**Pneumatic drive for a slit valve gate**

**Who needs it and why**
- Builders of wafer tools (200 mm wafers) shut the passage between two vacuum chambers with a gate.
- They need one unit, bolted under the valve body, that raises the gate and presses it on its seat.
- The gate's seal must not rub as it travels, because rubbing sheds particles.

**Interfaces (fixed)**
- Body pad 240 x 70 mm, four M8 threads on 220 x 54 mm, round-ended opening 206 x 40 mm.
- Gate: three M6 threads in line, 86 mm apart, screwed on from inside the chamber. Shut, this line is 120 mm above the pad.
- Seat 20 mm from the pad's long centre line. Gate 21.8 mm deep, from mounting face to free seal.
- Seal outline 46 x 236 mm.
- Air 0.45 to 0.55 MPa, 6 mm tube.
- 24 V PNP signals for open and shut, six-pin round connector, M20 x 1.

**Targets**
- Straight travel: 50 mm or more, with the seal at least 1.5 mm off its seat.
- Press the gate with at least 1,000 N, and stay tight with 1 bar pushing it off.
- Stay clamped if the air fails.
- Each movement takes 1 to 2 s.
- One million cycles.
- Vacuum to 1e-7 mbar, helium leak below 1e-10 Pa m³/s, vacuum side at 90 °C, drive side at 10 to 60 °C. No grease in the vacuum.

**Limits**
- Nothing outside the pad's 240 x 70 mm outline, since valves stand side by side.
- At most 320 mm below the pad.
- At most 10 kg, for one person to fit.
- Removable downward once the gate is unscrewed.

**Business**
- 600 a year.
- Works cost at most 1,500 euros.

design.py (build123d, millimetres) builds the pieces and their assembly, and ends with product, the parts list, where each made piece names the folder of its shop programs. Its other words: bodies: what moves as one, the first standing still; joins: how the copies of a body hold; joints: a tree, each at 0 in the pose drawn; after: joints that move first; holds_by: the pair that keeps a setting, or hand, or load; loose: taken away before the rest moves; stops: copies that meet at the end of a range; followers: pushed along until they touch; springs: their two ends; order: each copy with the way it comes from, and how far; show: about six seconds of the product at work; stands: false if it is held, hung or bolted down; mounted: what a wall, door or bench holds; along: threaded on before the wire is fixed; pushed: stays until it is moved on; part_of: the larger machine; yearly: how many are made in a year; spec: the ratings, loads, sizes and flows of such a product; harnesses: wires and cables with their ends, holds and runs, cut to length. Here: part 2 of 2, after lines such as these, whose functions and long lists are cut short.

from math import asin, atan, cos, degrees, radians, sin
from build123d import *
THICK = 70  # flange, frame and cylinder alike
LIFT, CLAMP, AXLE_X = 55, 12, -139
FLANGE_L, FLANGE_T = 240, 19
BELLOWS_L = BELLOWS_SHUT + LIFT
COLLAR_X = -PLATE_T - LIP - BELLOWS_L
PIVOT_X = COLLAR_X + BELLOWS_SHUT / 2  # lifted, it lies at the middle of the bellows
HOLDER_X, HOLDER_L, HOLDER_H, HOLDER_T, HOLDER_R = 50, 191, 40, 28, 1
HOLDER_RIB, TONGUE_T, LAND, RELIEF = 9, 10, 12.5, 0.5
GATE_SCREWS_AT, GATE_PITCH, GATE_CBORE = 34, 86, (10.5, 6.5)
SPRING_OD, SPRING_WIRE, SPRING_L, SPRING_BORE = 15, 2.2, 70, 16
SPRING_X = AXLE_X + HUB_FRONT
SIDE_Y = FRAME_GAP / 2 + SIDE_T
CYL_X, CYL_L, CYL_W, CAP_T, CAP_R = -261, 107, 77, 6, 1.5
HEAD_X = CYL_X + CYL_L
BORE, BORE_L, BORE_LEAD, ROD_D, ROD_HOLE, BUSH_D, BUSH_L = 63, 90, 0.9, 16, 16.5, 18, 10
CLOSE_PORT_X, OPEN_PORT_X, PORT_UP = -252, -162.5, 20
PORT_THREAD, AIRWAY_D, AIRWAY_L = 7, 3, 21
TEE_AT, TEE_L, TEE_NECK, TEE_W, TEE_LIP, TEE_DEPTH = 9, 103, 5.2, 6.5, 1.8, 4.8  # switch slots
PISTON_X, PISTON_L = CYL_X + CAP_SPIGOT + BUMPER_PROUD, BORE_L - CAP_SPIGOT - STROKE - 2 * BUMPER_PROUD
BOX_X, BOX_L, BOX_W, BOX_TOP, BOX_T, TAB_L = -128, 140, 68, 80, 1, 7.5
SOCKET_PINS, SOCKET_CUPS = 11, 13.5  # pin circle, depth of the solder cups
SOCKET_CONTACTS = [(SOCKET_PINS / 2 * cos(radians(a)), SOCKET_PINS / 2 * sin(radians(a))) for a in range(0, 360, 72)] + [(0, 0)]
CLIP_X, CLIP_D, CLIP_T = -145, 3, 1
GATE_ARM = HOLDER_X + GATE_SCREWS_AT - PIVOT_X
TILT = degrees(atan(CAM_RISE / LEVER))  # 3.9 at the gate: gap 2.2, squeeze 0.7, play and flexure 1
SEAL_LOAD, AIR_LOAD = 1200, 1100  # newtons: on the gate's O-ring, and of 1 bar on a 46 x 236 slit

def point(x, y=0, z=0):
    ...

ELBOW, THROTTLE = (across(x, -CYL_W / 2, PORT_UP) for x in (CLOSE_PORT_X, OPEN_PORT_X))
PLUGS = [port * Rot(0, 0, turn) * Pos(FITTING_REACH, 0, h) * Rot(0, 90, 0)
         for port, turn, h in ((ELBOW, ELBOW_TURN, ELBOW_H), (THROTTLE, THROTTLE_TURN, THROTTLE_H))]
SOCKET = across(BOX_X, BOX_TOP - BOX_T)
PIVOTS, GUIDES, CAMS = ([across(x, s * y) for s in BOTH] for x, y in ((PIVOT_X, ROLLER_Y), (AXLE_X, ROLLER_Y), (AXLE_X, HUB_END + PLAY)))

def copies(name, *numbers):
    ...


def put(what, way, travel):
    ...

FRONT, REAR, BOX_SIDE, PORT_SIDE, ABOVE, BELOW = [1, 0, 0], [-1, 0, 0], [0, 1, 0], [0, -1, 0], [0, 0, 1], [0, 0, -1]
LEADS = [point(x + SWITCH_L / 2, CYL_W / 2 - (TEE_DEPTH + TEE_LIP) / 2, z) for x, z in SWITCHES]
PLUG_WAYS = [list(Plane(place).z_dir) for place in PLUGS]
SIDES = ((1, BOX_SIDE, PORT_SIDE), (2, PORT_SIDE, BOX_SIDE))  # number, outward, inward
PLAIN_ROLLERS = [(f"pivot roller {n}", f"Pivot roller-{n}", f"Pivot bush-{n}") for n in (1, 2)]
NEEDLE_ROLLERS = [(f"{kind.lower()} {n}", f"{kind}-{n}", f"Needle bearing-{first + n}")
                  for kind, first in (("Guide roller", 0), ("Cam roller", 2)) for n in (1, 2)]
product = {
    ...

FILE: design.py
    "joins": [
        ["Stem-1", "Gate holder-1", "weld"],  # TIG, all round
        ["Bellows-1", "Bellows flange-1", "weld"],
        *[[bearing, ring, "press"] for _, ring, bearing in PLAIN_ROLLERS + NEEDLE_ROLLERS],
        *[[name, "Stem block-1", "press"] for name in copies("Guide button", 1, 2)],
        *[[name, "Crosshead-1", "press"] for name in copies("Guide button", 3, 4)],
        *[[name, "Piston-1", "glue"] for name in copies("Bumper", 1, 2)],
        *[[name, "Box channel-1", "weld"] for name in ("Box rear end-1", "Box front end-1")],  # TIG tacks
        *[[name, "Piston rod-1", "glue"] for name in ("Crosshead screw-1", "Piston screw-1")],  # thread locker
        *[[name, "Stem block-1", "glue"] for name in copies("Stem screw", 1, 2)],  # thread locker
        ["Connector insert-1", "Connector shell-1", "press"],  # keyed and fixed as sold
        *[[name, "Cylinder-1", "press"] for name in ["Rod bush-1", *copies("Dowel")]],  # oversize as sold, drawn at nominal size
        *[[name, "Bonnet flange-1", "press"] for name in copies("Foot dowel", 1, 2)],
    ],
    "joints": [
        {"name": "lift", "type": "slide", "on": "frame", "moves": "pivots", "at": point(PIVOT_X), "axis": FRONT, "range": [0, LIFT],
         "holds_by": "load"},  # shut, the cam locks it; open, air holds it, and without air it can only creep toward shut, unclamped
        {"name": "clamp", "type": "slide", "on": "pivots", "moves": "piston", "at": point(HEAD_X), "axis": FRONT, "range": [0, CLAMP],
         "after": {"lift": LIFT}},
        {"name": "tilt", "type": "hinge", "on": "pivots", "moves": "stem", "at": point(PIVOT_X), "axis": PORT_SIDE,
         "range": [0, TILT + 0.4]},  # furthest on the cam's crest
        *[{"name": name, "type": "hinge", "on": "piston", "moves": name, "at": list(place.position), "axis": BOX_SIDE}
          for (name, _, _), place in zip(NEEDLE_ROLLERS, GUIDES + CAMS)],
        *[{"name": f"plug {n}", "type": "slide", "on": "frame", "moves": f"plug {n}", "at": list(place.position), "axis": way,
           "range": [0, 18], "loose": True} for n, place, way in zip((1, 2), PLUGS, PLUG_WAYS)],
    ],
    "followers": [{"joint": "tilt", "between": ["Stem block-1", "Cam roller-1"], "pushed": True}],
    "stops": [
        {"joint": "lift", "at": 0, "between": ["Bumper-1", "End cap-1"]},
        {"joint": "clamp", "at": 0, "between": ["Cam roller-1", "Stem block-1"]},
        {"joint": "clamp", "at": CLAMP, "between": ["Bumper-2", "Cylinder-1"]},
        {"joint": "lift", "at": LIFT, "between": ["Pivot roller-1", "Side plate-1"]},
    ],
    "springs": [
        {"copy": "Bellows-1", "from": ["stem", point(COLLAR_X)], "to": ["frame", point(COLLAR_X + BELLOWS_L)]},
        {"copy": "Spring-1", "from": ["piston", point(SPRING_X)], "to": ["stem", point(SPRING_X + SPRING_L)]},
    ],
    "harnesses": [{
        "name": "Switches", "after": "Box screw-5",
        "ends": {"open": {"on": "Position switch-1", "by": "lead", "at": LEADS[0], "out": FRONT, "row": ABOVE, "pitch": 1.1},
                 "shut": {"on": "Position switch-2", "by": "lead", "at": LEADS[1], "out": FRONT, "row": ABOVE, "pitch": 1.1},
                 "socket": {"on": "Connector insert-1", "by": "solder", "at": point(BOX_X, BOX_TOP - BOX_T - SOCKET_CUPS), "out": PORT_SIDE,
                            "pins": {str(n): list((SOCKET * Pos(x, y, -SOCKET_CUPS)).position) for n, (x, y) in enumerate(SOCKET_CONTACTS, 1)}}},
        "holds": {"clip": {"by": "Cable clip-1", "at": point(CLIP_X, SIDE_Y + CLIP_T + CLIP_D / 2, TEE_AT), "along": FRONT}},
        "runs": [["open", 100, point(-190, LEADS[0][1], TEE_AT), point(-165, 46, TEE_AT), "clip"],
                 ["shut", 45, point(-163, 46, -3), "clip"],
                 ["clip", 120, point(-105, 56, 18), point(-90, 58, 0), point(-108, 55, -8), "socket"]],  # slack to lift the box off
        "wires": [[f"{end} {net}", f"{end}.{n}", f"socket.{first + n}", f"AWG26 {colour}", 0.04] for end, first in (("open", 0), ("shut", 3))
                  for n, (net, colour) in enumerate((("+24V", "brown"), ("signal", "black"), ("0V", "blue")), 1)],
    }],
    "order": [
        {"group": "bellows unit", "steps": [{"put": ["Bellows flange-1"]}, put("Bellows-1", REAR, 20), put("Bellows collar-1", REAR, 20)]},
        {"group": "stem", "steps": [{"put": ["Stem-1"]}, put("Gate holder-1", FRONT, 20)]},
        *[{"group": name, "steps": [{"put": [ring]}, put(bearing, BOX_SIDE, 15)]} for name, ring, bearing in PLAIN_ROLLERS + NEEDLE_ROLLERS],
        {"group": "block", "steps": [
            {"put": ["Stem block-1"]}, put("Crosshead-1", BOX_SIDE, 100), put("Piston rod-1", REAR, 25), put("Crosshead screw-1", FRONT, 100),
            *[put(name, outward, 30) for n, outward, _ in SIDES
              for name in (f"@cam roller {n}", f"Shim ring-{n}", f"@guide roller {n}", f"@pivot roller {n}", copies("Guide button", n, n + 2))]]},
        *[{"group": f"side {n}", "steps": [{"put": [f"Side plate-{n}"]}, put(copies("Rail", 2 * n - 1, 2 * n), inward, 15),
                                           put(copies("Rail screw", *range(4 * n - 3, 4 * n + 1)), inward, 20)]} for n, _, inward in SIDES],
        {"group": "piston", "steps": [{"put": ["Piston-1"]}, put("Magnet-1", REAR, 15), put("Wear ring-1", FRONT, 20), put("Piston seal-1", FRONT, 15),
                                      put("Rod end seal-1", FRONT, 15), put("Bumper-1", REAR, 10), put("Bumper-2", FRONT, 10)]},
        {"group": "cap", "steps": [{"put": ["End cap-1"]}, put("Cap seal-1", FRONT, 10)]},
        {"group": "cylinder", "steps": [
            {"put": ["Cylinder-1"]}, put("Rod seal-1", FRONT, 45), put("Rod bush-1", FRONT, 40),
            put(copies("Dowel", 1, 4), BOX_SIDE, 15), put(copies("Dowel", 2, 3), PORT_SIDE, 15),
            put("@block", FRONT, 120), put("@piston", REAR, 35), put("Piston screw-1", REAR, 40),
            put("@cap", REAR, 15), put(copies("Cap screw"), REAR, 25),
            put(["Elbow stud-1", "Elbow body-1"], PORT_SIDE, 15),
            put(["Throttle stud-1", "Throttle body-1", "Throttle lock nut-1", "Throttle needle-1"], PORT_SIDE, 40)]},
        {"group": "box", "steps": [{"put": ["Box channel-1"]}, put("Box rear end-1", REAR, 10), put("Box front end-1", FRONT, 10),
                                   put(["Connector shell-1", "Connector insert-1"], PORT_SIDE, 60), put("Connector nut-1", BOX_SIDE, 20)]},
        {"put": ["Bonnet flange-1"]}, put("Bellows seal-1", REAR, 10), put("@bellows unit", REAR, 20), put(copies("Bellows screw"), REAR, 105),
        put("@stem", FRONT, 165), put("Stem seal-1", REAR, 60), put("Spring-1", REAR, 60), put("@cylinder", REAR, 80),
        *[put(name, outward, 120) for n, outward, _ in SIDES for name in (f"Stem screw-{n}", f"@side {n}")],
        put(copies("Side screw", 1, 4), BOX_SIDE, 100), put(copies("Side screw", 2, 3), PORT_SIDE, 100),
        put(copies("Foot dowel", 1, 2), REAR, 35), put(copies("Spring washer"), REAR, 30), put(copies("Foot screw"), REAR, 40),
        put(copies("Position switch", 1, 2), REAR, 100), put(copies("Switch screw", 1, 2), BOX_SIDE, 20),
        put("Cable clip-1", BOX_SIDE, 90), put("Box screw-5", BOX_SIDE, 90), put("@box", BOX_SIDE, 90), put(copies("Box screw"), BOX_SIDE, 90),
        put("Cover-1", ABOVE, 10), put(copies("Cover screw", 1, 2), ABOVE, 15),
        put("Cover-2", BELOW, 10), put(copies("Cover screw", 3, 4), BELOW, 15),
        put("Bonnet seal-1", FRONT, 80), *[put(f"Port plug-{n}", way, 60) for n, way in zip((1, 2), PLUG_WAYS)],
    ],
    "spec": {
        "size": [HOLDER_X + HOLDER_H - CYL_X + CAP_T, FLANGE_L, THICK], "grams": 8100,
        "mates": [["Bonnet flange-1", "bonnet flange, 4 holes 9 on 220 x 54", point(FLANGE_T), FRONT],
                  ["Gate holder-1", "gate land, 3 holes 6.4 at 86", point(HOLDER_X + GATE_SCREWS_AT, 0, TONGUE_T - HOLDER_T / 2), ABOVE],
                  *[["Cylinder-1", "Rp1/8", list(port.position), PORT_SIDE] for port in (ELBOW, THROTTLE)]],
        "vacuum": ["Bonnet flange-1", "Gate holder-1", "Stem-1", "Bellows flange-1", "Bellows-1", "Bellows collar-1",
                   "Bonnet seal-1", "Bellows seal-1", "Stem seal-1"],
        "mbar": 1e-7, "bake_c": 90, "range_c": [10, 60], "wafer": 200, "bar": 5.5, "volts": 24, "watts": 1.12,
        "work": [{"drive": "lift", "by": "fluid", "out": "lift", "travel": LIFT, "newtons": 150, "rated": 1400},
                 {"drive": "clamp", "by": "fluid", "out": "tilt", "travel": TILT, "newtons": SEAL_LOAD * GATE_ARM, "rated": 1400}],
        "loads": [{"in": "Cylinder-1", "bar": 5.5},
                  {"on": "Gate holder-1", "newtons": SEAL_LOAD + AIR_LOAD, "way": BELOW,
                   "at": point(HOLDER_X + GATE_SCREWS_AT, 0, TONGUE_T - HOLDER_T / 2)}],
        "flows": [{"of": "air", "bar": 5.5, "in": list((port * Pos(0, 0, -PORT_THREAD)).position), "out": room, "open": {"lift": LIFT / 2}, "bore": bore}
                  for port, room, bore in ((ELBOW, point(PISTON_X, 0, 7), 1), (THROTTLE, point(CYL_X + BORE_L - 10, 0, -PORT_UP), 2.5))],
    },
    "show": [{"move": {"lift": LIFT}, "seconds": 1.8}, {"move": {"clamp": CLAMP}, "seconds": 1.2},
             {"move": {"clamp": 0}, "seconds": 1.2}, {"move": {"lift": 0}, "seconds": 1.8}],
}
